**Compact air cylinder for small assembly machines**

**Who and why**
- Small machine builders buy from our web shop and fit parts the same day. They want a short-stroke pneumatic cylinder with a pusher end, air connections and end-of-stroke signals in one box.
- About 20,000 a year. Target price is €75, with a unit cost under €25.

**What it must do**
- Stroke 20 mm, +1/−0, at up to 500 mm/s, with a 0.7 kg payload.
- At 0.5 MPa, push at least 200 N and pull at least 150 N.
- Work up to 1.0 MPa, withstand 1.5 MPa proof, and start moving at 0.05 MPa.
- End positions must not shift with air pressure.
- Signal both ends of the stroke to 24 V DC sourcing inputs, drawing under 10 mA per signal.

**What it must fit**
- M6 screws on one diagonal of a 28 mm square, from either end.
- Customers' own tooling, threaded M10 x 1.25.
- M5 air ports; 6 mm tube on the push side, 3 x 2 mm tube on the return side.
- Replacement switches of the common 4 mm round-slot type.

**Size and mass**
- Body within 45 x 45 x 60 mm.
- At most 65 mm across with fittings, and 115 mm long retracted with pusher and any fitting position.
- At most 300 g without cable.

**Conditions**
- Indoors, up to 45 °C, on filtered air without added oil.

**Parcels and returns**
- Anything outside the body that a drop can break must be replaceable by the customer.
- Switch cables survive a 50 N tug.
- Worn seals can be changed with common hand tools.
- The rating stays readable on the cylinder.

---

**Force fixes the bore, the bolts cap it**

I start with the 200 N push at 0.5 MPa. A 20 mm bore has 314 mm² and gives 157 N, so it is out. A 25 mm bore has 491 mm² and gives 245 N. A 32 mm bore would have force to spare, but the M6 screws sit 19.8 mm from the axis, and 19.8 − 3 − 16 leaves 0.8 mm of metal beside each thread. With 25 mm that wall is 4.3 mm.

The rod has to carry an M10 thread and let its seal slip over that thread during assembly. At 12 mm, the free seal lip is 11.45 mm in diameter and passes. A 16 mm rod would cut the pull to 145 N. With 12 mm, 378 mm² remains and the pull is 189 N.

The worst thrust is 491 N at 1.0 MPa and 736 N at proof. The payload matters twice: as energy at the stops, and as a side load if it hangs from the pusher.

**One blind bore, closed by a ring**

The body could be a tube with two covers or a block bored from one end. I choose the blind bore, since it has one leak path and one closure fewer. The price is honing towards a closed end. The wall behind the bore is 3 mm thick at its edge and 2.5 mm at its thinnest. Treated as a clamped plate at proof, its edge sees 0.75 × 1.5 × (12.5/3)² ≈ 20 N/mm², which is little for 6063-T6. The piston's blow at the rear stop bends this wall harder; that stress must still be worked out, and the wall thickened if it is too high.

For the front I weigh a crimped edge, a screwed cover and a retaining ring. Crimping is cheap but ends any seal change. A screwed cover would carry the front mounting threads, so its own screws would take the whole thrust, and it adds pieces. A standard ring for a 27 mm bore holds a turned collar and comes out with pliers. Its groove wall sees about 736/56 = 13 N/mm² at proof. The collar has 0.2 mm of end play so that the ring always finds its groove; air pressure then holds the collar forward.

The length adds up as 4.5 floor, 17 piston, 20.2 travel, 7.3 collar, 1.2 ring and 2.3 land, or 52.5 mm.

**A profile that brings its own switch slots**

Switches could be strapped round the body or slid into slots. Straps add parts and width. Slots cost nothing extra if the body is extruded, and 20,000 bodies use more than a kilometre of profile a year, enough to carry a die. A die casting would still need the bore machined, and its pores could leak. So the body is 6063-T6, extruded, sawn, bored, tapped, honed and hard anodised.

The 40 mm section keeps two corners for the M6 threads and cuts the other two flat for a pair of slots each. A slot is 4.3 mm round with a 3.2 mm mouth and leaves 3.9 mm to the bore, or 2.2 mm at the retaining ring's groove. Aluminium also lets the piston's magnet be sensed through the wall.

The M5 ports have 7.5 mm of wall. Their flat-bottomed holes go 6.7 mm deep, and 1.8 mm drillings go on into the chambers. The front drilling sits 1.1 mm rearward of its port; on centre its edge would reach the groove of the collar's O-ring. At 500 mm/s the push side needs 245 cm³/s through 2.54 mm², or 96 m/s, well below the speed of sound.

**Piston, rod and hard stops**

Rubber bumpers would soften the ends, but the end position would then move with pressure. I let metal meet metal: piston on floor at one end, piston on collar at the other. Raised pads on the piston keep a gap open for the air.

A piston and rod in one piece would mean cutting most of a 25 mm stainless bar into chips. A nut behind the piston adds a part and a leak path. I press an 8.05 mm rod spigot into an 8 mm hole and stake it into a countersink. That joint also seals. The piston is 6061-T6, turned. The rod is stainless 304, ground to 11.95 mm. Its weakest section in tension is the spigot: 378/50.9 = 7 N/mm² at 1.0 MPa.

The rod runs directly in the anodised 6061 collar, and the piston's lands guide the other end. That saves a bush and a wear ring. Extended, the pusher face is 61.3 mm ahead of the collar's outer bearing edge, and the piston's rear land is 25.5 mm behind it. A hanging 0.7 kg, 6.9 N with its centre at the pusher face, then loads the collar with 6.9 × (61.3 + 25.5)/25.5 = 23 N. The outer land is 4.5 mm long, so pressure is about 0.4 N/mm².

**Sealing without sticking**

At 0.05 MPa the pull is only 19 N, so drag rules the seals. All are nitrile. The piston seal has a solid foot and a roof that narrows to a 0.3 mm crown, squeezed 0.3 mm a side. The rod has a U-ring whose lips open towards the pressure, squeezed 0.25 mm. I estimate 8 to 16 N of drag when greased. The collar's O-ring has a 1.5 mm cord in a 1.2 mm gap, a 20 per cent squeeze. A cone starting at 25.8 mm leads the 25.6 mm piston seal into the bore.

The piston must also start from its stops, where the air reaches only what the pads leave open. Plain pads, 20 mm in diameter at the front and 16 mm at the rear, would leave 177 mm² and 290 mm², or 9 N and 14.5 N at 0.05 MPa, and 16 N of drag would hold the piston. So a slot 2 mm wide and 0.4 mm deep is milled across each pad before staking, and the front pad is 15 mm. Even with no air under the metal that touches, 331 mm² or 16.5 N then act at the front and 411 mm² or 20.5 N at the rear. The front pad still touches on 47 mm². In 6061-T6, at 240 N/mm², that yields at 11.3 kN; the retaining ring's groove takes the same blows on 56 mm² of 6063-T6 and yields first, at 170 N/mm² or 9.5 kN.

**Signals, tubes and pusher**

A split, rubber-bonded ferrite ring springs into the piston. Each switch has a moulded PA6 case, a small board, an amber window and a flying lead, all potted. Its set screw stands on the slot floor and lifts the case against the lips, so the switch can be set anywhere along the slot. A welded clamp with two teeth grips the lead before the resin goes in. The leads run along the body's slots, and none crosses a moving joint.

I buy both fittings complete: a swivel elbow for 6 mm tube and a straight one for 3 mm. Each screws onto a sealing washer. The pusher is C45, 21 mm in diameter, jammed against a thin nut. Milled flats on rod and pusher take the spanners.

**Assembly and service**

The piston goes on the rod and is staked, then takes magnet and seal. The collar takes its U-ring and O-ring. Bore and rod are greased, the piston slides in, a sleeve covers the thread, and the collar follows over 30° ramps that lift the lip. Then come ring, leak test, label, nut, pusher, fittings and switches. To change seals, the customer removes pusher, nut and ring and draws out collar and rod.

**Check against the brief**

- Stroke: met at nominal sizes only, 20.2 mm between stops with the collar held forward by the air, and 20.0 mm if it is pushed fully back. Tolerances on floor, piston, collar, ring and groove may together take off 0.2 mm at most, and have yet to be set.
- Push and pull at 0.5 MPa: 245 N and 189 N before seal drag, which grows with pressure and may take 45 N and 39 N; to be tested.
- 0.7 kg at 500 mm/s: missed. With 0.14 kg of moving parts the energy is ½ × 0.84 × 0.5² = 0.105 J, and I allow the stops an estimated 0.09 J. Full payload must be throttled to 460 mm/s; 500 mm/s suits about 0.58 kg. Both need testing. This is the price of hard stops. Before release, both ends need an air cushion that takes at least the missing 0.015 J on top of the driving air's work, up to 0.49 J for each millimetre of cushion at 1.0 MPa, and then bleeds off until metal meets metal; its size has to be worked out, and it may cost body length. The model still lacks these cushions.
- End position independent of pressure: met, by metal stops; once return air has seated the collar forward, its 0.2 mm of play stays behind it.
- Working pressure and 1.5 MPa proof: stresses are low; proof to be tested.
- Start at 0.05 MPa: to be tested. The margin is thin, and dry seals would not start. If the piston sticks, its seal needs less squeeze. The margin is thinnest at the front stop, where the slotted pad gives the air 16.5 N against up to 16 N of drag; at the rear stop it has 20.5 N.
- Body: met, 40 x 40 x 52.5 mm.
- Width: met, 58.6 mm over the elbow.
- Length: met, 92.8 mm from the rear face, or 103.9 mm with the elbow at its worst, about 15° off straight back. On a wide rear mounting plate the elbow must not point backwards, as it does in the model by 11°; square to the rod it clears the plate by only 0.1 mm.
- Mass: met by estimate, under 290 g.
- M6, M10 x 1.25, M5 and both tubes: met. Replacement 4 mm switches fit the 4.3 mm slots; how they respond to this magnet is to be tested.
- 24 V signals under 10 mA: to be tested, with the switching points. The output has no short-circuit protection.
- 50 N cable tug: to be tested; I estimate 60 N between cable and case, and the set screw must also hold the case in its slot. Its grip, from a thread in PA6 that creeps, is still to be calculated.
- 45 °C and unoiled air: to be tested, especially the wear of collar and piston without bushes.
- Customer-replaceable outside parts: met; fittings, switches and pusher come off, and the rod comes out with its piston. Whether a knock on the elbow harms the body's M5 thread is to be tested.
- Seal change: met, with spanners, ring pliers, tape over the thread and fresh grease.
- Readable rating: to be tested; a polyester label has room for it, but the print is not drawn.
- Cost: not costed; pieces, bought units and assembly must be priced against the €25 before release. The extruded slots, blind bore, retaining ring, staked rod and bushless collar serve it.

design.py (build123d, millimetres) builds the pieces and their assembly, and ends with product, the parts list, where each made piece names the folder of its shop programs. Its other words: bodies: what moves as one, the first standing still; joins: how the copies of a body hold; joints: a tree, each at 0 in the pose drawn; holds_by: the pair that keeps a setting, or hand, or load; flexible: thin and springy; stops: copies that meet at the end of a range; order: each copy with the way it comes from, and how far; show: about six seconds of the product at work; stands: false if it is held, hung or bolted down; mounted: what a wall, door or bench holds; set: formed after fitting; part_of: the larger machine; in_place: wound, tied or threaded where it sits; carries: the load of its use; yearly: how many are made in a year; spec: the ratings, loads, sizes and flows of such a product; drives: what moves each axis; tools: tool points with their payload.

FILE: design.py
"""Compact double-acting air cylinder, 25 bore x 20 stroke, with pusher tip, two push-in fittings and two position switches."""

from math import cos, radians, sin, sqrt, tan

from build123d import *


# Round pieces lie along their own Z; an outline is a list of (diameter, z).
BORE, STROKE, ROD = 25, 20, 12
TRAVEL = STROKE + 0.2  # between the stops, so that the stroke stays within 20 +1/0
RAMP = tan(radians(30))  # slope of the seal ramps, the tip's nose and the nut's chamfers
BREAK = 0.3  # edge break and lead-in

# Body: z = 0 is the rear face, the ports face -X, the label +Y
BODY_W, BODY_L, CORNER_D, EDGE_R = 40, 32.5 + STROKE, 52, 0.8
GROOVE_D, GROOVE_MOUTH, LIP_R = 4.3, 3.2, 0.3  # round groove for 4 mm switches
GROOVE_ANGLE, GROOVE_AT, LAND = 45, 17.5, 8.9
GROOVE_OFFSET = (LAND + GROOVE_MOUTH) / 2
MOUNT_SQUARE, MOUNT_D, MOUNT_PITCH, MOUNT_THREAD, MOUNT_DEPTH = 28, 6, 1, 10, 14  # M6 in both ends
MOUNT_HOLES = [(side * MOUNT_SQUARE / 2, side * MOUNT_SQUARE / 2) for side in (1, -1)]
PORT_D, PORT_PITCH, PORT_THREAD, PORT_DEPTH = 5, 0.8, 5.5, 6.7  # M5 x 0.8 ports, as deep as the wall allows
PORT_Z = [5.5, BODY_L - 9]
ORIFICE_D, ORIFICE_Z = 1.8, [PORT_Z[0], PORT_Z[1] - 1.1]  # drillings into the ends of the chambers
FLOOR_Z = 4.5  # bore floor, flat out to the wall
DIMPLE_D, DIMPLE_Z = 12, 4  # clears the rod's staked head
RECESS, PAD_D, PAD_H = 1.5, 8, 0.5  # recess in the rear face with its centre pad
SEAT_D, RING_GROOVE_D, RING_GROOVE_W, RING_T = 27, 28.4, 1.3, 1.2  # DIN 472 ring and groove for a 27 bore
RING_GROOVE_Z = BODY_L - 2.3 - RING_GROOVE_W
RING_Z = RING_GROOVE_Z + RING_GROOVE_W - RING_T  # the air holds collar and ring against the groove's outer wall
FLANGE_T, COLLAR_PLAY = 1.7, 0.2  # pushed home on its square step, the flange lies 0.1 clear of the groove
STEP_Z = RING_Z - FLANGE_T - COLLAR_PLAY
LEAD_IN_D = BORE + 0.8  # the cone that leads the seals into the bore starts inside the step
BODY_BORE = [(SEAT_D + 1, BODY_L), (SEAT_D, BODY_L - 0.5 / RAMP), (SEAT_D, STEP_Z), (LEAD_IN_D, STEP_Z),
             (BORE, STEP_Z - (LEAD_IN_D - BORE) / 2 / RAMP), (BORE, FLOOR_Z)]

# Piston: z = 0 is its rear stop pad
PISTON_D, PISTON_L = BORE - 0.12, 17
REAR_PAD_D, REAR_PAD_H, FRONT_PAD_D, FRONT_PAD_H = 16, 1, 15, 0.5
PAD_SLOT_W, PAD_SLOT_H = 2, 0.4  # a slot across each pad leads the air inside it
SEAL_ROOT, SEAL_Z, SEAL_GROOVE_W = 17.5, 3.2, 3.3
MAGNET_ROOT, MAGNET_Z, MAGNET_GROOVE_W = 16, 7.8, 7
MAGNET_D, MAGNET_W, MAGNET_SPLIT = 24.4, 6.8, 0.3
SPIGOT_D, SPIGOT_L, FLARE_D, FLARE_L = 8, 7, 11, 2
PISTON_OUTSIDE = [(FRONT_PAD_D, PISTON_L), (FRONT_PAD_D, PISTON_L - FRONT_PAD_H), (PISTON_D - 2 * BREAK, PISTON_L - FRONT_PAD_H),
                  (PISTON_D, PISTON_L - FRONT_PAD_H - 0.5), (PISTON_D, REAR_PAD_H + 0.5), (PISTON_D - 2 * BREAK, REAR_PAD_H),
                  (REAR_PAD_D, REAR_PAD_H), (REAR_PAD_D, 0)]
PISTON_BORE = [(ROD + 2 * BREAK, PISTON_L), (ROD, PISTON_L - BREAK), (ROD, SPIGOT_L), (SPIGOT_D + 2 * BREAK, SPIGOT_L),
               (SPIGOT_D, SPIGOT_L - BREAK), (SPIGOT_D, FLARE_L), (FLARE_D, 0)]

# Collar: z = 0 is the face that stops the piston
COLLAR_Z = FLOOR_Z + PISTON_L + TRAVEL
COLLAR_T = RING_Z - COLLAR_Z
COLLAR_D, FLANGE_D, BOSS_D, COLLAR_L = BORE - 0.08, SEAT_D - 0.1, 15, COLLAR_T + 3
FLANGE_Z, FLANGE_BREAK = COLLAR_T - FLANGE_T, 0.15
RELIEF_D, RELIEF_L = 23, 1.5  # lets the front port's air past the collar
GASKET_BORE, GASKET_CORD = 22.5, 1.5
GASKET_ROOT, GASKET_Z, GASKET_GROOVE_W = 22.6, 2.4, 1.9
CUP_D, CUP_Z, CUP_GROOVE_W = 16, 2.7, 2.8
COLLAR_OUTSIDE = [(RELIEF_D - 2 * BREAK, 0), (RELIEF_D, BREAK), (RELIEF_D, RELIEF_L), (COLLAR_D - 2 * BREAK, RELIEF_L),
                  (COLLAR_D, RELIEF_L + BREAK), (COLLAR_D, FLANGE_Z), (FLANGE_D - 2 * FLANGE_BREAK, FLANGE_Z),
                  (FLANGE_D, FLANGE_Z + FLANGE_BREAK), (FLANGE_D, COLLAR_T), (BOSS_D, COLLAR_T), (BOSS_D, COLLAR_L - BREAK),
                  (BOSS_D - 2 * BREAK, COLLAR_L)]
COLLAR_BORE = [(ROD + 2 * BREAK, 0), (ROD, BREAK / RAMP), (ROD, COLLAR_L - BREAK), (ROD + 2 * BREAK, COLLAR_L)]

# Seals, drawn free, and retaining ring
# In 70 Shore nitrile the piston seal's crown presses on the bore with about 75 N and the rod seal's lip on the rod with 7 N.
# Greased (friction 0.1 to 0.2) they drag 8 to 16 N; 0.05 MPa pulls with 19 N.
SEAL_W, SEAL_CROWN, SEAL_SQUEEZE, SEAL_SHOULDER_D = 2.9, 0.3, 0.3, 22.4
SEAL_WIDTHS = [(SEAL_ROOT, SEAL_W), (SEAL_SHOULDER_D, SEAL_W), (BORE + 2 * SEAL_SQUEEZE, SEAL_CROWN)]  # (diameter, width)
CUP_W, CUP_WEB, CUP_LIP, CUP_HOLLOW, CUP_SQUEEZE = 2.5, 0.9, 0.75, 0.5, 0.25
RING_WIDTH, RING_SHIFT, RING_GAP = 2.9, 0.6, 7
LUG_D, LUG_HOLE, LUG_AT, LUG_ANGLE = 3.8, 2, 11.5, 26

# Rod: z = 0 is the staked end
ROD_D, ROD_FLATS, FLATS_L = ROD - 0.05, 10, 4.5  # the flats run out in ramps that lift the rod seal's lip
THREAD_D, THREAD_PITCH, THREAD_END, THREAD_CHAMFER = 10, 1.25, 17.5, 1  # M10 x 1.25 rod end
NECK_D, NECK_L, RAMP_END_D = 8.3, 2.5, 9.8
SHOULDER_Z = BODY_L + 5 - FLOOR_Z
ROD_L = SHOULDER_Z + THREAD_END
SPIGOT_FIT = SPIGOT_D + 0.05  # ground, and pressed airtight into the piston
ROD_OUTSIDE = [(SPIGOT_FIT, SPIGOT_L), (ROD_D - 2 * BREAK, SPIGOT_L), (ROD_D, SPIGOT_L + BREAK),
               (ROD_D, SHOULDER_Z - (ROD_D - RAMP_END_D) / 2 / RAMP), (RAMP_END_D, SHOULDER_Z), (NECK_D, SHOULDER_Z),
               (NECK_D, SHOULDER_Z + NECK_L), (THREAD_D, SHOULDER_Z + NECK_L), (THREAD_D, ROD_L - THREAD_CHAMFER),
               (THREAD_D - 2 * THREAD_CHAMFER, ROD_L)]
ROD_TURN = 30  # of the flats on rod, nut and tip, from the top toward the ports

# Nut and tip
NUT_AF, NUT_T, NUT_CORNER_D, NUT_FACE_D, NUT_X = 17, 6, 19, 15.6, 58.3
TIP_D, TIP_L, TIP_AF, TIP_FLATS_L, TIP_NOSE_L, TIP_CHAMFER = 21, 28.5, 20, 7, 5, 0.9
TIP_THREAD, TIP_DEPTH = 14, 18
TIP_OUTSIDE = [(TIP_D - 2 * TIP_CHAMFER, 0), (TIP_D, TIP_CHAMFER), (TIP_D, TIP_L - TIP_NOSE_L), (TIP_D - 2 * TIP_NOSE_L * RAMP, TIP_L)]

# Both push-in fittings are catalogue units. Their air ways and tube sockets are drawn; their grippers, seals and
# swivel lock are left out
# Brass base, with an M5 x 0.8 stud: z = 0 is the seat under the hexagon
WASHER_D, WASHER_T = 7, 0.5
WASHER_BORE, WASHER_FREE_T = 4, 0.6  # its rubber lip keeps it captive on the stud's neck
BASE_AF, BASE_CORNER_D, BASE_HEX_L, BASE_L, BASE_RIM_D = 7, 7.8, 5.8, 7.5, 6.9
BASE_TURN = [8, 43]
STUD_L, STUD_NECK_D, STUD_NECK_L, AIR_D = 4.8, 4, 1.2, 2.3
MOUTH_D, UNIT_PLAY = 5.9, 0.1
BASE_OUTSIDE = [(PORT_D - 1.2, -STUD_L), (PORT_D, 0.6 - STUD_L), (PORT_D, -STUD_NECK_L), (STUD_NECK_D, -STUD_NECK_L), (STUD_NECK_D, 0),
                (BASE_RIM_D, 0), (BASE_CORNER_D, 0.6), (BASE_CORNER_D, BASE_HEX_L), (BASE_RIM_D, BASE_HEX_L + 0.2), (BASE_RIM_D, BASE_L)]

SLEEVE_D, SLEEVE_TRAVEL, BUSH_TOP = 4.3, 0.5, 6.4
SMALL_TUBE_BORE, SMALL_TUBE_STOP = 3.1, 0.8  # for 3 x 2 tube, whose bore is wider than the port's drilling
SLEEVE_Z, SLEEVE_BEAD_D, BUSH_Z = 4.4, 5, 5

# Elbow: the origin is where its axes cross, Z runs to the socket's mouth, Y into the port
ELBOW_OUT, ELBOW_TILT, ELBOW_GAP = 12.7, 11, 0.2
ELBOW_NECK_D, RIB_W, RIB_R = 7, 1.6, 3
GATE_L, GATE_W, GATE_H, GATE_X, GATE_ANGLE = 2, 1, 0.12, -0.45, 25  # gate mark on the rib
SHOULDER_D, SHOULDER_TOP, SHOULDER_R = 9.2, 0.6, 0.9
SOCKET_D, SOCKET_TOP_D, SOCKET_TOP, SOCKET_BELLY, SOCKET_END = 10.8, 10.5, 3.9, 8.2, 13
STEM_D, STEM_END_Z = MOUTH_D - UNIT_PLAY, 2  # in the base's coordinates
TUBE_BORE, TUBE_STOP, WELL_D, WELL_Z = 6.1, 2.7, 4.2, -1.5  # for 6 mm tube
GUIDE_END, GUIDE_FLANGE_D = 14.5, 9.8
GUIDE_D, GUIDE_THROAT, CATCH_Z = 9, 7.6, 11
BUTTON_D, BUTTON_T, BUTTON_TRAVEL = 9.2, 1, 0.5
BUTTON_SLEEVE, BUTTON_BEAD_D, BUTTON_NOSE_Z = GUIDE_THROAT - UNIT_PLAY, 8.5, 10
BUTTON_Z = GUIDE_END + BUTTON_TRAVEL

# Switch: X runs from its screw end along the centre of its round belly, Z out of the groove
SWITCH_L, SWITCH_D, RIDGE_W, RIDGE_TOP, RIDGE_R = 22, 4, 2.9, 2.3, 0.15
SWITCH_X = [7.5, 41.7]  # each sensor lies over the magnet at one end of the stroke
SCREW_D, SCREW_PITCH, SCREW_L, SCREW_POINT = 2.5, 0.45, 4, 1.5
SCREW_X, SCREW_PILOT, SLOT_W, SLOT_DEPTH = 2, 2.1, 0.4, 0.8
WINDOW_X, WINDOW_L, WINDOW_W, WINDOW_R = 9.5, 3.1, 2.1, 0.6
WINDOW_T, WINDOW_DRAFT = 1, 3
VESTIGE_X, VESTIGE_D, VESTIGE_H = WINDOW_X + 0.9, 1, 0.5  # room for the gate's vestige under the window, beside the lamp
PANELS, PANEL_W, PANEL_DEPTH, MARK_X, MARK_D = [(3.7, 7.3), (11.5, 18), (18.3, 19.6)], 1.7, 0.1, 21, 0.8
POCKET_X, POCKET_D, POCKET_MOUTH = 4.2, 2.55, 2.85
BOARD_X, BOARD_L, BOARD_W, BOARD_T = POCKET_X, 12, 2.4, 0.4
PARTS_W, PARTS_H = 1.5, 0.9  # room for the parts on each side of the board
# Openings in the belly as (x, length, width): the resin goes in over the solder joints and drives the air out at the
# pocket's blind end; the clamp closes the third
FILL_HOLE, VENT_HOLE, CLAMP_HOLE = (14.8, 3, 1.6), (POCKET_X + 0.7, 1.1, 1.1), (19.2, 3.2, 1.8)
BELLY_Z, BELLY_HOLE_R = -1.8, 0.4  # the clamp's back and the resin's level
CLAMP_T, TOOTH_W, TOOTH_PITCH, TOOTH_BITE, TOOTH_DRAFT = 0.6, 0.8, 1.7, 0.55, 15  # two teeth sink into the jacket
CLAMP_SHEAR = 0.2  # interference of the ultrasonic shear joint at each end of the clamp
# In use each flying lead runs on along its groove to the controller's terminals; here it ends just behind the case
LEAD_D, LEAD_X, LEAD_STUB = 2.6, SWITCH_L - 5, [3, 0.4]
CORE_D, WIRE_D, WIRE_X, STRIPPED_L = 0.86, 0.45, 14.4, 2  # cores of 0.15 mm2 and their bare ends
CORES = [(0.44, -1), (0, 1), (-0.44, -1)]  # plus, output and zero: y, and the side of the board
# The screw lifts the case until its belly meets the groove's lips
SWITCH_LIFT = (sqrt((GROOVE_D / 2 + LIP_R) ** 2 - (GROOVE_MOUTH / 2 + LIP_R) ** 2)
               - sqrt((SWITCH_D / 2 + LIP_R) ** 2 - (GROOVE_MOUTH / 2 + LIP_R) ** 2))

LABEL_L, LABEL_W, LABEL_T, LABEL_R, LABEL_X, LABEL_Y = 26, 16, 0.1, 1, 26, 2

UP = (Align.CENTER, Align.CENTER, Align.MIN)
STEM_PLANE = Plane((0, ELBOW_OUT, 0), x_dir=(1, 0, 0), z_dir=(0, -1, 0))  # the base's coordinates within the elbow


def half_section(*outline):
    """The face to revolve about Z."""
    with BuildSketch(Plane.XZ) as section:
        Polygon(*[(d / 2, z) for d, z in outline], align=None)
    return section.sketch


def tapped_hole(d, pitch, thread, depth, point=140):
    """Half section of a blind tapped hole that runs from z = 0 along +Z."""
    core = round(d - pitch, 1)
    return half_section((0, 0), (d + 2 * BREAK, 0), (d, BREAK), (d, thread), (core, thread), (core, depth),
                        (0, depth + core / 2 / tan(radians(point / 2))))


def body_section():
    """The extruded profile: two corners carry the mounting holes, the other two a pair of switch grooves each."""
    with BuildSketch() as section:
        Rectangle(BODY_W, BODY_W)
        Circle(CORNER_D / 2, mode=Mode.INTERSECT)
        Rectangle(2 * BODY_W, BODY_W, rotation=GROOVE_ANGLE, mode=Mode.INTERSECT)
        fillet(section.vertices(), EDGE_R)
        lips = []
        for corner in (Rot(Z=GROOVE_ANGLE), Rot(Z=GROOVE_ANGLE + 180)):
            for side in (1, -1):
                groove = corner * Pos(side * GROOVE_OFFSET, GROOVE_AT)
                with Locations(groove * Rot(Z=90)):
                    Circle(GROOVE_D / 2, mode=Mode.SUBTRACT)
                    Rectangle(GROOVE_D, GROOVE_MOUTH, align=(Align.MIN, Align.CENTER), mode=Mode.SUBTRACT)
                lips.append((groove * Pos(0, GROOVE_D / 2)).position)
        fillet([v for mouth in lips for v in section.vertices().sort_by_distance(mouth)[:4]], LIP_R)
    return section.sketch


def make_body():
    with BuildPart() as body:
        extrude(body_section(), BODY_L)
        revolve(half_section((0, BODY_L), *BODY_BORE, (DIMPLE_D, FLOOR_Z), (DIMPLE_D, DIMPLE_Z), (0, DIMPLE_Z)), mode=Mode.SUBTRACT)
        with Locations((0, 0, RING_GROOVE_Z)):
            Cylinder(RING_GROOVE_D / 2, RING_GROOVE_W, align=UP, mode=Mode.SUBTRACT)
        revolve(half_section((0, 0), (BORE, 0), (BORE, RECESS), (PAD_D, RECESS), (PAD_D, RECESS - PAD_H), (0, RECESS - PAD_H)),
                mode=Mode.SUBTRACT)
        mount = revolve(tapped_hole(MOUNT_D, MOUNT_PITCH, MOUNT_THREAD, MOUNT_DEPTH), mode=Mode.PRIVATE)
        with Locations(*MOUNT_HOLES), Locations(Location(), Location((0, 0, BODY_L), (180, 0, 0))):
            add(mount, mode=Mode.SUBTRACT)
        port = revolve(tapped_hole(PORT_D, PORT_PITCH, PORT_THREAD, PORT_DEPTH, point=180), mode=Mode.PRIVATE)
        with Locations(*[Location((-BODY_W / 2, 0, z), (0, 90, 0)) for z in PORT_Z]):
            add(port, mode=Mode.SUBTRACT)
        with Locations(*[Location((-BODY_W / 2, 0, z), (0, 90, 0)) for z in ORIFICE_Z]):
            Cylinder(ORIFICE_D / 2, BODY_W / 4, align=UP, mode=Mode.SUBTRACT)
    return body.part


def make_piston():
    with BuildPart() as piston:
        revolve(half_section(*PISTON_OUTSIDE, *PISTON_BORE[::-1]))
        for root, z, width in ((SEAL_ROOT, SEAL_Z, SEAL_GROOVE_W), (MAGNET_ROOT, MAGNET_Z, MAGNET_GROOVE_W)):
            revolve(half_section((root, z), (BORE, z), (BORE, z + width), (root, z + width)), mode=Mode.SUBTRACT)
        with Locations((0, 0, PAD_SLOT_H / 2), (0, 0, PISTON_L - PAD_SLOT_H / 2)):
            Box(BORE, PAD_SLOT_W, PAD_SLOT_H, mode=Mode.SUBTRACT)
    return piston.part


def make_collar():
    with BuildPart() as collar:
        revolve(half_section(*COLLAR_OUTSIDE, *COLLAR_BORE[::-1]))
        top = GASKET_Z + GASKET_GROOVE_W
        revolve(half_section((GASKET_ROOT, GASKET_Z), (BORE, GASKET_Z), (BORE, top), (GASKET_ROOT, top)), mode=Mode.SUBTRACT)
        with Locations((0, 0, CUP_Z)):
            Cylinder(CUP_D / 2, CUP_GROOVE_W, align=UP, mode=Mode.SUBTRACT)
    return collar.part


def make_rod(spigot=((0, 0), (FLARE_D, 0), (SPIGOT_FIT, FLARE_L))):
    """The rod, its spigot staked into the piston's countersink."""
    with BuildPart() as rod:
        revolve(half_section(*spigot, *ROD_OUTSIDE, (0, ROD_L)))
        with BuildSketch(Plane.YZ):
            Polygon((ROD_FLATS / 2, SHOULDER_Z), (ROD_FLATS / 2, SHOULDER_Z - FLATS_L),
                    (ROD / 2, SHOULDER_Z - FLATS_L - (ROD - ROD_FLATS) / 2 / RAMP), (ROD / 2, SHOULDER_Z), align=None)
            mirror(about=Plane.YZ)
        extrude(amount=ROD / 2, both=True, mode=Mode.SUBTRACT)
    return rod.part


def make_magnet():
    with BuildPart() as magnet:
        with BuildSketch():
            Circle(MAGNET_D / 2)
            Circle(MAGNET_ROOT / 2, mode=Mode.SUBTRACT)
            Rectangle(MAGNET_SPLIT, MAGNET_D, align=(Align.CENTER, Align.MAX), mode=Mode.SUBTRACT)  # split, to open it over the piston
        extrude(amount=MAGNET_W)
    return magnet.part


def make_piston_seal():
    """Double-acting ring: a solid foot that the groove's flanks keep upright, and a steep roof whose narrow crown is the spring."""
    with BuildPart() as seal:
        revolve(half_section(*[(d, -w / 2) for d, w in SEAL_WIDTHS], *[(d, w / 2) for d, w in SEAL_WIDTHS[::-1]]))
    return seal.part


def make_rod_seal():
    """U-ring; its lips, at z = 0, face the pressure."""
    inner, outer, middle = ROD_D - 2 * CUP_SQUEEZE, CUP_D + 2 * CUP_SQUEEZE, (ROD + CUP_D) / 2
    with BuildPart() as seal:
        revolve(half_section((inner, 0), (inner + 2 * CUP_LIP, 0), (middle - CUP_HOLLOW, CUP_W - CUP_WEB),
                             (middle + CUP_HOLLOW, CUP_W - CUP_WEB), (outer - 2 * CUP_LIP, 0), (outer, 0),
                             (CUP_D - 0.1, CUP_W), (ROD + 0.1, CUP_W)))
    return seal.part


def make_o_ring(bore, cord):
    with BuildPart() as ring:
        Torus((bore + cord) / 2, cord / 2)
    return ring.part


def make_retaining_ring():
    with BuildPart() as ring:
        with BuildSketch():
            Circle(RING_GROOVE_D / 2)
            with Locations((RING_SHIFT, 0)):
                Circle(RING_GROOVE_D / 2 - RING_WIDTH + RING_SHIFT, mode=Mode.SUBTRACT)
            Rectangle(RING_GROOVE_D, RING_GAP, align=(Align.MIN, Align.CENTER), mode=Mode.SUBTRACT)
            with PolarLocations(LUG_AT, 2, -LUG_ANGLE, 2 * LUG_ANGLE, endpoint=True):
                Circle(LUG_D / 2)
                Circle(LUG_HOLE / 2, mode=Mode.SUBTRACT)
        extrude(amount=RING_T)
    return ring.part


def make_rod_nut():
    bevel = (NUT_CORNER_D - NUT_FACE_D) / 2 * RAMP
    with BuildPart() as nut:
        revolve(half_section((THREAD_D, 0), (NUT_FACE_D, 0), (NUT_CORNER_D, bevel), (NUT_CORNER_D, NUT_T - bevel),
                             (NUT_FACE_D, NUT_T), (THREAD_D, NUT_T)))
        with BuildSketch():
            RegularPolygon(NUT_AF / 2, 6, major_radius=False)
        extrude(amount=NUT_T, mode=Mode.INTERSECT)
    return nut.part


def make_tip():
    with BuildPart() as tip:
        revolve(half_section((0, 0), *TIP_OUTSIDE, (0, TIP_L)))
        with BuildSketch():
            Circle(TIP_D)
            RegularPolygon(TIP_AF / 2, 6, major_radius=False, mode=Mode.SUBTRACT)
        extrude(amount=TIP_FLATS_L, mode=Mode.SUBTRACT)
        revolve(tapped_hole(THREAD_D, THREAD_PITCH, TIP_THREAD, TIP_DEPTH), mode=Mode.SUBTRACT)
    return tip.part


def make_port_washer():
    with BuildPart() as washer:
        Cylinder(WASHER_D / 2, WASHER_FREE_T)
        Hole(WASHER_BORE / 2)
    return washer.part


def brass_base(*inside):
    """Stud, hexagon and rim; inside runs from the mouth down to the air way."""
    with BuildPart() as base:
        revolve(half_section(*BASE_OUTSIDE, (MOUTH_D + 0.2, BASE_L), (MOUTH_D, BASE_L - BREAK), *inside, (AIR_D, -STUD_L)))
        with BuildSketch():
            RegularPolygon(BASE_AF / 2, 6, major_radius=False)
        extrude(amount=BASE_L, both=True, mode=Mode.INTERSECT)
    return base.part


def make_fitting_base():
    return brass_base((MOUTH_D, STEM_END_Z), (AIR_D, STEM_END_Z))


def make_straight_base():
    floor = SLEEVE_Z - SLEEVE_TRAVEL
    return brass_base((MOUTH_D, floor), (SMALL_TUBE_BORE, floor), (SMALL_TUBE_BORE, SMALL_TUBE_STOP), (AIR_D, SMALL_TUBE_STOP))


def make_sleeve_bush():
    """The black ring that guides the release sleeve and keeps it in."""
    with BuildPart() as bush:
        with Locations((0, 0, BUSH_Z)):
            Cylinder(MOUTH_D / 2, BUSH_TOP - BUSH_Z, align=UP)
            Hole((SLEEVE_D + UNIT_PLAY) / 2)
        fillet(bush.edges().group_by(Axis.Z)[-1], BREAK)
    return bush.part


def make_release_sleeve():
    top = BASE_L + SLEEVE_TRAVEL
    with BuildPart() as sleeve:
        revolve(half_section((SMALL_TUBE_BORE, SLEEVE_Z), (SLEEVE_BEAD_D, SLEEVE_Z), (SLEEVE_BEAD_D, BUSH_Z), (SLEEVE_D, BUSH_Z),
                             (SLEEVE_D, top), (SMALL_TUBE_BORE, top)))
    return sleeve.part


def make_elbow_body():
    neck_l, stem_end = ELBOW_OUT - BASE_L - ELBOW_GAP, ELBOW_OUT - STEM_END_Z
    back, top, floor = 0.1 - SHOULDER_D / 2, -ELBOW_NECK_D / 2 - 0.05, BUTTON_NOSE_Z - BUTTON_TRAVEL
    with BuildPart() as elbow:
        with BuildSketch(Plane.XZ) as socket:
            Polygon((0, SHOULDER_TOP), (SHOULDER_D / 2, SHOULDER_TOP), (SHOULDER_D / 2, SOCKET_TOP), (SOCKET_TOP_D / 2, SOCKET_TOP),
                    (SOCKET_D / 2, SOCKET_BELLY), (SOCKET_D / 2, SOCKET_END), (0, SOCKET_END), align=None)
            fillet(socket.vertices().sort_by_distance((SHOULDER_D / 2, SHOULDER_TOP))[0], SHOULDER_R)
            fillet([socket.vertices().sort_by_distance((SOCKET_D / 2, z))[0] for z in (SOCKET_TOP, SOCKET_END)], BREAK)
        revolve()
        # Neck with a domed end, and the stem that swivels in the base
        with BuildSketch(Plane.XY):
            with BuildLine():
                Polyline((ELBOW_NECK_D / 2, 0), (ELBOW_NECK_D / 2, neck_l), (STEM_D / 2, neck_l), (STEM_D / 2, stem_end),
                         (0, stem_end), (0, -ELBOW_NECK_D / 2))
                CenterArc((0, 0), ELBOW_NECK_D / 2, -90, 90)
            make_face()
        revolve(axis=Axis.Y)
        # Rib round the outside of the bend, and its gate mark
        with BuildSketch(Plane.YZ) as rib:
            Polygon((back, top), (neck_l, top), (neck_l, 0), (0, SOCKET_TOP), (back, SOCKET_TOP), align=None)
            fillet(rib.vertices().sort_by_distance((back, top))[0], RIB_R)
        extrude(amount=RIB_W / 2, both=True)
        with BuildSketch(Plane(Location((GATE_X, back + RIB_R, top + RIB_R), (90 + GATE_ANGLE, 0, 0)))):
            Ellipse(GATE_W / 2, GATE_L / 2)
        extrude(amount=RIB_R + GATE_H)
        # Air way and tube socket
        with Locations(STEM_PLANE):
            Cylinder(AIR_D / 2, ELBOW_OUT, align=UP, mode=Mode.SUBTRACT)
        revolve(half_section((0, WELL_Z), (WELL_D, WELL_Z), (WELL_D, TUBE_STOP), (TUBE_BORE, TUBE_STOP), (TUBE_BORE, floor),
                             (GUIDE_D, floor), (GUIDE_D, SOCKET_END), (0, SOCKET_END)), mode=Mode.SUBTRACT)
    return elbow.part


def make_guide_sleeve():
    with BuildPart() as guide:
        revolve(half_section((GUIDE_THROAT, CATCH_Z), (GUIDE_D, CATCH_Z), (GUIDE_D, SOCKET_END), (GUIDE_FLANGE_D, SOCKET_END),
                             (GUIDE_FLANGE_D, GUIDE_END), (GUIDE_THROAT, GUIDE_END)))
    return guide.part


def make_release_button():
    top = BUTTON_Z + BUTTON_T
    with BuildPart() as button:
        revolve(half_section((TUBE_BORE, BUTTON_NOSE_Z), (BUTTON_BEAD_D, BUTTON_NOSE_Z), (BUTTON_BEAD_D, CATCH_Z),
                             (BUTTON_SLEEVE, CATCH_Z), (BUTTON_SLEEVE, BUTTON_Z), (BUTTON_D, BUTTON_Z), (BUTTON_D, top),
                             (TUBE_BORE + 2 * BREAK, top), (TUBE_BORE, top - BREAK)))
        fillet(button.edges().filter_by(GeomType.CIRCLE).group_by(Axis.Z)[-1].sort_by(SortBy.RADIUS)[-1], BREAK)
    return button.part


def switch_pocket():
    """The tapered room for board and lead."""
    with BuildPart() as pocket:
        with Locations(Plane.YZ.offset(POCKET_X)):
            Cone(POCKET_D / 2, POCKET_MOUTH / 2, SWITCH_L - POCKET_X, align=UP)
    return pocket.part


def make_lamp_window(depth=WINDOW_T):
    with BuildPart() as window:
        with BuildSketch(Plane((WINDOW_X, 0, RIDGE_TOP))):
            RectangleRounded(WINDOW_L, WINDOW_W, WINDOW_R)
        extrude(amount=-depth, taper=WINDOW_DRAFT)
    return window.part


def belly_plug(x, length, width, height=-BELLY_Z, below=0):
    """What fills an opening in the belly; it narrows toward the pocket."""
    with BuildPart() as plug:
        with BuildSketch(Plane((x, 0, BELLY_Z))) as outline:
            RectangleRounded(length, width, BELLY_HOLE_R)
        extrude(amount=height, taper=WINDOW_DRAFT)
        if below:
            extrude(outline.sketch, -below)
    return plug.part


def make_lead_clamp():
    """Welded into the belly, it squeezes the lead's jacket against the pocket's roof."""
    # Its teeth hold about 20 N and the resin on 5 mm of jacket 40 N, before the cores take any pull
    x, length, width = CLAMP_HOLE
    with BuildPart() as clamp:
        add(belly_plug(x, length + 2 * CLAMP_SHEAR, width, CLAMP_T))
        with BuildSketch(Plane((x, 0, BELLY_Z + CLAMP_T))):
            with GridLocations(TOOTH_PITCH, 0, 2, 1):
                Rectangle(TOOTH_W, width - 0.1)
        extrude(amount=TOOTH_BITE - LEAD_D / 2 - BELLY_Z - CLAMP_T, taper=TOOTH_DRAFT)
    return clamp.part


def make_switch_case():
    with BuildPart() as case:
        with BuildSketch(Plane.YZ):
            Circle(SWITCH_D / 2)
            Rectangle(RIDGE_W, RIDGE_TOP, align=(Align.CENTER, Align.MIN))
        extrude(amount=SWITCH_L)
        fillet(case.edges().group_by(Axis.Z)[-1], RIDGE_R)
        with BuildSketch(Plane.XY.offset(RIDGE_TOP)):
            for start, end in PANELS:
                with Locations(((start + end) / 2, 0)):
                    Rectangle(end - start, PANEL_W)
            with Locations((MARK_X, 0)):
                Circle(MARK_D / 2)
        extrude(amount=-PANEL_DEPTH, mode=Mode.SUBTRACT)
        add(switch_pocket(), mode=Mode.SUBTRACT)
        add(make_lamp_window(RIDGE_TOP), mode=Mode.SUBTRACT)
        for hole in (FILL_HOLE, VENT_HOLE, CLAMP_HOLE):
            add(belly_plug(*hole, below=SWITCH_D), mode=Mode.SUBTRACT)
        with Locations((SCREW_X, 0, RIDGE_TOP)):
            CounterBoreHole(SCREW_PILOT / 2, SCREW_D / 2, 2 * SCREW_PITCH)
    return case.part


def make_switch_board():
    with BuildPart() as board:
        Box(BOARD_L, BOARD_W, BOARD_T, align=(Align.MIN, Align.CENTER, Align.MIN))
    return board.part


def make_lead(stub):
    """Three-core lead, dented by the clamp: the bare ends of its cores straddle the board's edge and lie on their pads."""
    with BuildPart() as lead:
        with Locations(Plane.YZ.offset(LEAD_X)):
            Cylinder(LEAD_D / 2, SWITCH_L + stub - LEAD_X, align=UP)
        for d, x in ((CORE_D, WIRE_X + STRIPPED_L), (WIRE_D, WIRE_X)):
            with BuildSketch(Plane.YZ.offset(x)), Locations(*[(y, side * (BOARD_T + WIRE_D) / 2) for y, side in CORES]):
                Circle(d / 2)
            extrude(amount=LEAD_X - x)
        add(make_lead_clamp(), mode=Mode.SUBTRACT)
    return lead.part


def make_potting():
    """Resin round board and lead, keyed into the fill hole and the vent."""
    # It also fills the room that is left open here round the board's parts and the window's gate vestige
    with BuildPart() as potting:
        add(switch_pocket())
        add(make_lamp_window(RIDGE_TOP))
        for hole in (FILL_HOLE, VENT_HOLE, CLAMP_HOLE):
            add(belly_plug(*hole))
        with BuildSketch(Plane.YZ.offset(BOARD_X)):
            Rectangle(BOARD_W, BOARD_T)
            RectangleRounded(PARTS_W, BOARD_T + 2 * PARTS_H, BREAK)
        extrude(amount=BOARD_L, mode=Mode.SUBTRACT)
        with Locations((VESTIGE_X, 0, RIDGE_TOP - WINDOW_T - VESTIGE_H)):
            Cylinder(VESTIGE_D / 2, VESTIGE_H, align=UP, mode=Mode.SUBTRACT)
        for piece in (make_lead(LEAD_STUB[0]), make_lead_clamp(), make_lamp_window()):
            add(piece, mode=Mode.SUBTRACT)
    return potting.part


def make_switch_screw():
    """ISO 4766 slotted set screw; z = 0 is its top."""
    with BuildPart() as screw:
        revolve(half_section((0, 0), (SCREW_D - 0.5, 0), (SCREW_D, -0.25), (SCREW_D, 0.5 - SCREW_L), (SCREW_POINT, -SCREW_L), (0, -SCREW_L)))
        Box(SLOT_W, SCREW_D, 2 * SLOT_DEPTH, mode=Mode.SUBTRACT)
    return screw.part


def make_label():
    with BuildPart() as label:
        with BuildSketch():
            RectangleRounded(LABEL_L, LABEL_W, LABEL_R)
        extrude(amount=LABEL_T)
    return label.part


# Places in the product: the body lies on a flat face, the rod points to +x
AXIS_Z = BODY_W / 2


def on_axis(x, turn=0):
    return Location(Plane((x, 0, AXIS_Z), x_dir=(0, 1, 0), z_dir=(1, 0, 0))) * Rot(Z=turn)


PORTS = [Location((x, -BODY_W / 2 - WASHER_T, AXIS_Z), (90, 0, 0)) for x in PORT_Z]
ELBOW = Location((PORTS[0] * Pos(Z=ELBOW_OUT)).position, (0, 180 + ELBOW_TILT, 0))
GROOVES = Location((0, 0, AXIS_Z), (GROOVE_ANGLE, 0, 0))
SWITCHES = [GROOVES * Location((x, side * GROOVE_OFFSET, GROOVE_AT + SWITCH_LIFT), (0, 0, turn))
            for x, side, turn in zip(SWITCH_X, (-1, 1), (0, 180))]
SCREW_TOP = SCREW_L - SWITCH_LIFT - sqrt(GROOVE_D ** 2 - SCREW_POINT ** 2) / 2  # its flat point stands on the groove's floor
SOCKET_WAY = [-sin(radians(ELBOW_TILT)), 0, -cos(radians(ELBOW_TILT))]
GROOVE_WAY = [0, -sin(radians(GROOVE_ANGLE)), cos(radians(GROOVE_ANGLE))]
TIP_FACE = [NUT_X + NUT_T + TIP_L, 0, AXIS_Z]

if __name__ == "__main__":
    washer, clamp = make_port_washer(), make_lead_clamp()
    case, window, board, potting, screw = make_switch_case(), make_lamp_window(), make_switch_board(), make_potting(), make_switch_screw()
    assembly = Compound(children=[
        on_axis(0) * make_body(),  # Body-1
        on_axis(COLLAR_Z) * make_collar(),  # Collar-1
        on_axis(COLLAR_Z + CUP_Z + CUP_GROOVE_W - CUP_W) * make_rod_seal(),  # Rod seal-1
        on_axis(COLLAR_Z + GASKET_Z + GASKET_GROOVE_W / 2) * make_o_ring(GASKET_BORE, GASKET_CORD),  # Tube gasket-1
        on_axis(RING_Z, 90) * make_retaining_ring(),  # Retaining ring-1
        on_axis(FLOOR_Z, ROD_TURN) * make_rod(),  # Rod-1
        on_axis(FLOOR_Z) * make_piston(),  # Piston-1
        on_axis(FLOOR_Z + MAGNET_Z) * make_magnet(),  # Magnet ring-1
        on_axis(FLOOR_Z + SEAL_Z + SEAL_GROOVE_W / 2) * make_piston_seal(),  # Piston seal-1
        on_axis(NUT_X, ROD_TURN) * make_rod_nut(),  # Rod nut-1
        on_axis(NUT_X + NUT_T, ROD_TURN) * make_tip(),  # Tip-1
        Location((LABEL_X, LABEL_Y, BODY_W)) * make_label(),  # Label-1
        *[port * Location((0, 0, -WASHER_T / 2)) * washer for port in PORTS],  # Port washer
        PORTS[0] * Location((0, 0, 0), (0, 0, BASE_TURN[0])) * make_fitting_base(),  # Fitting base-1
        ELBOW * make_elbow_body(),  # Elbow body-1
        ELBOW * make_guide_sleeve(),  # Guide sleeve-1
        ELBOW * make_release_button(),  # Release button-1
        PORTS[1] * Location((0, 0, 0), (0, 0, BASE_TURN[1])) * make_straight_base(),  # Straight base-1
        PORTS[1] * make_sleeve_bush(),  # Sleeve bush-1
        PORTS[1] * make_release_sleeve(),  # Release sleeve-1
        *[switch * case for switch in SWITCHES],  # Switch case
        *[switch * window for switch in SWITCHES],  # Lamp window
        *[switch * Location((BOARD_X, 0, -BOARD_T / 2)) * board for switch in SWITCHES],  # Switch board
        *[switch * clamp for switch in SWITCHES],  # Lead clamp
        *[switch * potting for switch in SWITCHES],  # Potting
        *[switch * Location((SCREW_X, 0, SCREW_TOP)) * screw for switch in SWITCHES],  # Switch screw
        SWITCHES[0] * make_lead(LEAD_STUB[0]),  # Rear lead-1
        SWITCHES[1] * make_lead(LEAD_STUB[1]),  # Front lead-1
    ])


def thread(male, d, pitch, start, end):
    return {"male": male, "d": d, "pitch": pitch, "from": start, "to": end}


def put(copies, way, travel):
    return {"put": [copies] if isinstance(copies, str) else copies, "from": way, "travel": travel}


def fitting_steps(n, parts):
    """A fitting comes whole; it takes its washer and is screwed into its port."""
    return [{"group": f"fitting {n}", "steps": [{"put": parts}, put(f"Port washer-{n}", [-v for v in PORT_WAY], 8)]},
            put(f"@fitting {n}", PORT_WAY, 12)]


def switch_steps(n, lead, way):
    """A switch is built aside, potted belly up through its fill hole, and slid in from the end of its groove; way points to its lead."""
    belly = [-v for v in GROOVE_WAY]
    return [{"group": f"circuit {n}", "steps": [{"put": [f"Switch board-{n}"]}, put(lead, way, 6)]},
            {"group": f"switch {n}", "steps": [{"put": [f"Switch case-{n}"]}, put(f"@circuit {n}", way, 25), put(f"Lead clamp-{n}", belly, 6),
                                               put(f"Lamp window-{n}", GROOVE_WAY, 6), {"put": [f"Potting-{n}"], "in_place": "poured"},
                                               put(f"Switch screw-{n}", GROOVE_WAY, 8)]},
            put(f"@switch {n}", way, 55)]


FRONT, REAR, PORT_WAY = [1, 0, 0], [-1, 0, 0], [0, -1, 0]
LEADS = {1: "Rear lead-1", 2: "Front lead-1"}
ELBOW_UNIT = "push-in swivel elbow fitting KQ2L06-M5A, M5 x 6 mm tube, 1 MPa"
STRAIGHT_UNIT = "miniature straight push-in fitting, M5 x 3 mm tube, 1 MPa"
STUD = thread(True, PORT_D, PORT_PITCH, [0, 0, -STUD_L], [0, 0, -STUD_NECK_L])

product = {
    "name": "Compact air cylinder 25 x 20",
    "yearly": 20000,
    "pieces": {
        "Body": {"folder": "body", "material": "aluminium 6063-T6", "finish": "hard anodised aluminium",
                 "threads": [thread(False, PORT_D, PORT_PITCH, [-BODY_W / 2, 0, z], [PORT_THREAD - BODY_W / 2, 0, z]) for z in PORT_Z]
                 + [thread(False, MOUNT_D, MOUNT_PITCH, [x, y, z], [x, y, z + way * MOUNT_THREAD])
                    for x, y in MOUNT_HOLES for z, way in ((0, 1), (BODY_L, -1))]},
        "Collar": {"folder": "collar", "material": "aluminium 6061-T6", "finish": "anodised aluminium"},
        "Piston": {"folder": "piston", "material": "aluminium 6061-T6", "finish": "aluminium"},
        "Rod": {"folder": "rod", "material": "stainless steel 304", "finish": "stainless steel", "set": True,
                "threads": [thread(True, THREAD_D, THREAD_PITCH, [0, 0, ROD_L], [0, 0, SHOULDER_Z + NECK_L])]},
        "Tip": {"folder": "tip", "material": "steel C45", "finish": "#5a4638 blackened steel",
                "threads": [thread(False, THREAD_D, THREAD_PITCH, [0, 0, 0], [0, 0, TIP_THREAD])]},
        "Piston seal": {"folder": "piston_seal", "material": "rubber NBR", "finish": "black rubber"},
        "Rod seal": {"folder": "rod_seal", "material": "rubber NBR", "finish": "black rubber"},
        "Label": {"folder": "label", "material": "PET", "finish": "#c9cbc8 plastic"},
        "Switch case": {"folder": "switch_case", "material": "PA6", "finish": "#d8d6cc plastic"},
        "Lead clamp": {"folder": "lead_clamp", "material": "PA6", "finish": "#d8d6cc plastic"},
        "Lamp window": {"folder": "lamp_window", "material": "PC", "finish": "#b3a368 plastic"},
        "Switch board": {"folder": "switch_board", "material": "FR4", "finish": "green plastic"},
        "Tube gasket": {"bought": f"ORING {GASKET_BORE}x{GASKET_CORD}", "material": "rubber NBR"},
        "Fitting base": {"bought": ELBOW_UNIT, "material": "brass", "finish": "brass", "grams": 1.7, "threads": [STUD]},
        "Elbow body": {"bought": ELBOW_UNIT, "material": "PBT", "finish": "#dcd9d2 plastic", "grams": 1.2},
        "Guide sleeve": {"bought": ELBOW_UNIT, "material": "stainless steel", "finish": "stainless steel", "grams": 0.6},
        "Release button": {"bought": ELBOW_UNIT, "material": "acetal (POM)", "finish": "#cfcdc8 plastic", "grams": 0.2},
        "Straight base": {"bought": STRAIGHT_UNIT, "material": "brass", "finish": "brass", "grams": 2, "threads": [STUD]},
        "Sleeve bush": {"bought": STRAIGHT_UNIT, "material": "PBT", "finish": "black plastic", "grams": 0.02},
        "Release sleeve": {"bought": STRAIGHT_UNIT, "material": "acetal (POM)", "finish": "#dcd9d2 plastic", "grams": 0.04},
        "Retaining ring": {"bought": "internal circlip DIN 472 27 x 1.2, phosphated", "material": "spring steel",
                           "finish": "blackened steel", "grams": 1.7, "flexible": True},
        "Magnet ring": {"bought": "split ring magnet, nitrile-bonded ferrite, 24.4 x 16 x 6.8", "material": "rubber NBR",
                        "finish": "#4a3c36 rubber", "grams": 6.7},
        "Rod nut": {"bought": "thin hexagon nut JIS B 1181 class 3 M10x1.25, nickel plated", "material": "steel", "finish": "nickel",
                    "grams": 7.7, "threads": [thread(False, THREAD_D, THREAD_PITCH, [0, 0, 0], [0, 0, NUT_T])]},
        "Port washer": {"bought": "M5 sealing washer, nitrile on a stainless core, 7 x 4 x 0.6", "material": "rubber NBR",
                        "finish": "black rubber", "grams": 0.04},
        "Switch screw": {"bought": "slotted set screw ISO 4766 M2.5x4", "material": "steel", "finish": "blackened steel", "grams": 0.12,
                         "threads": [thread(True, SCREW_D, -SCREW_PITCH, [0, 0, 0], [0, 0, -SCREW_L])]},
        "Potting": {"bought": "clear epoxy potting resin", "material": "resin", "finish": "#c8c08c plastic", "grams": 0.04},
        "Rear lead": {"bought": "PVC sensor cable 3 x 0.15 mm2, 2.6 mm", "material": "PVC", "finish": "black plastic", "grams": 0.1},
        "Front lead": {"bought": "PVC sensor cable 3 x 0.15 mm2, 2.6 mm, short", "material": "PVC", "finish": "black plastic", "grams": 0.07},
    },
    "bodies": {
        "frame": ["Body-1"],
        "piston rings": ["Piston seal-1", "Magnet ring-1"],
        "rod": ["Rod-1", "Piston-1", "Rod nut-1", "Tip-1"],
        "elbow": ["Elbow body-1", "Guide sleeve-1"],
        "button": ["Release button-1"],
        "sleeve": ["Release sleeve-1"],
    },
    "joins": [["Rod-1", "Piston-1", "stake"], ["Rod-1", "Piston-1", "press"], ["Retaining ring-1", "Body-1", "snap"],
              ["Label-1", "Body-1", "glue"], ["Sleeve bush-1", "Straight base-1", "press"],
              *[join for n, lead in LEADS.items() for join in (
                  [lead, f"Switch board-{n}", "solder"], [f"Lamp window-{n}", f"Switch case-{n}", "glue"],
                  [f"Lead clamp-{n}", f"Switch case-{n}", "weld"], [f"Potting-{n}", lead, "glue"],
                  [f"Potting-{n}", f"Switch case-{n}", "glue"], [f"Potting-{n}", f"Switch board-{n}", "glue"])]],
    "joints": [
        {"name": "stroke", "type": "slide", "on": "frame", "moves": "piston rings", "at": [COLLAR_Z, 0, AXIS_Z], "axis": FRONT,
         "range": [0, TRAVEL]},
        {"name": "rod spin", "type": "hinge", "on": "piston rings", "moves": "rod", "at": [FLOOR_Z + MAGNET_Z, 0, AXIS_Z], "axis": FRONT},
        {"name": "swivel", "type": "hinge", "on": "frame", "moves": "elbow", "at": (PORTS[0] * Pos(Z=BASE_HEX_L)).position, "axis": PORT_WAY,
         "holds_by": ["Fitting base-1", "Elbow body-1"]},  # by the friction of the unit's own seal
        {"name": "release", "type": "slide", "on": "elbow", "moves": "button", "at": (ELBOW * Pos(Z=SOCKET_END)).position,
         "axis": [-v for v in SOCKET_WAY], "range": [0, BUTTON_TRAVEL]},
        {"name": "front release", "type": "slide", "on": "frame", "moves": "sleeve", "at": (PORTS[1] * Pos(Z=BUSH_TOP)).position,
         "axis": [-v for v in PORT_WAY], "range": [0, SLEEVE_TRAVEL]},
    ],
    "stops": [{"joint": "stroke", "at": 0, "between": ["Piston-1", "Body-1"]},
              {"joint": "stroke", "at": TRAVEL, "between": ["Piston-1", "Collar-1"]},
              {"joint": "release", "at": 0, "between": ["Release button-1", "Guide sleeve-1"]},
              {"joint": "front release", "at": 0, "between": ["Release sleeve-1", "Sleeve bush-1"]}],
    # Air on 491 mm2 gives 245 N at 0.5 MPa and 491 N at 1.0 MPa; the pull, on 378 mm2, is 189 N and 378 N
    "drives": [{"joint": "stroke", "by": ["Body-1", "Piston seal-1"], "rated": 245, "peak": 491, "speed": 500, "brake": False}],
    # The stops take 0.09 J: with the full payload the machine throttles the stroke to 460 mm/s
    "tools": [{"on": "Tip-1", "at": TIP_FACE, "payload_kg": 0.7}],
    # Supply: the machine's 24 V DC, under 10 mA for each switch. Each lead's brown core goes to J1.1, its blue core to J1.3;
    # the black core on J1.2 sinks up to 40 mA from a controller input or a relay. A diode guards the supply against swapped
    # cores and a 36 V Zener clamps the output. The fuse, the valve and the emergency stop belong to the machine.
    # Grease: 2 g of grade 2 lithium soap, on bore, rod and gasket, and packed into the piston seal's groove and the rod seal's hollow.
    # A fitting sleeve covers the rod's thread while the collar goes on.
    "order": [
        {"put": ["Body-1"]},
        {"group": "piston rod", "steps": [{"put": ["Rod-1"]}, put("Piston-1", REAR, 25), {"put": ["Magnet ring-1"], "in_place": "opened"},
                                          put("Piston seal-1", REAR, 15)]},
        {"group": "collar", "steps": [{"put": ["Collar-1"]}, put("Rod seal-1", REAR, 12), put("Tube gasket-1", REAR, 12)]},
        put("@piston rod", FRONT, 60), put("@collar", FRONT, 45), put("Retaining ring-1", FRONT, 35),
        put("Label-1", [0, 0, 1], 10), put("Rod nut-1", FRONT, 25), put("Tip-1", FRONT, 20),
        *fitting_steps(1, ["Fitting base-1", "Elbow body-1", "Guide sleeve-1", "Release button-1"]),
        *fitting_steps(2, ["Straight base-1", "Sleeve bush-1", "Release sleeve-1"]),
        *switch_steps(1, LEADS[1], FRONT), *switch_steps(2, LEADS[2], REAR),
    ],
    "show": [{"move": {"swivel": -80}, "seconds": 1}, {"move": {"stroke": TRAVEL}, "seconds": 1.2},
             {"move": {"stroke": 0}, "seconds": 1.2}, {"move": {"stroke": TRAVEL}, "seconds": 0.7},
             {"move": {"stroke": 0}, "seconds": 0.7}, {"move": {"swivel": 0}, "seconds": 1}],
    "carries": [{"on": ["Tip-1"], "newtons": 491, "way": REAR}],
    "stands": False, "mounted": ["Body-1"], "part_of": "assembly machine",
    "spec": {"grams": 270,  # estimate: cylinder with nut 197, tip 65, fittings and switches 8
             "volts": 24,
             "mates": [["Body-1", "M6"], ["Body-1", "M5"], ["Rod-1", "M10x1.25"]],
             "loads": [{"in": "Body-1", "bar": 15}],  # proof pressure
             "flows": [{"of": "air", "bar": 10, "in": (ELBOW * Pos(Z=TUBE_STOP)).position, "out": [FLOOR_Z + REAR_PAD_H / 2, -BORE / 2 + 2, AXIS_Z]},
                       {"of": "air", "bar": 10, "in": (PORTS[1] * Pos(Z=SMALL_TUBE_STOP)).position, "out": [COLLAR_Z - STROKE / 2, -BORE / 2 + 3, AXIS_Z]}]},
}
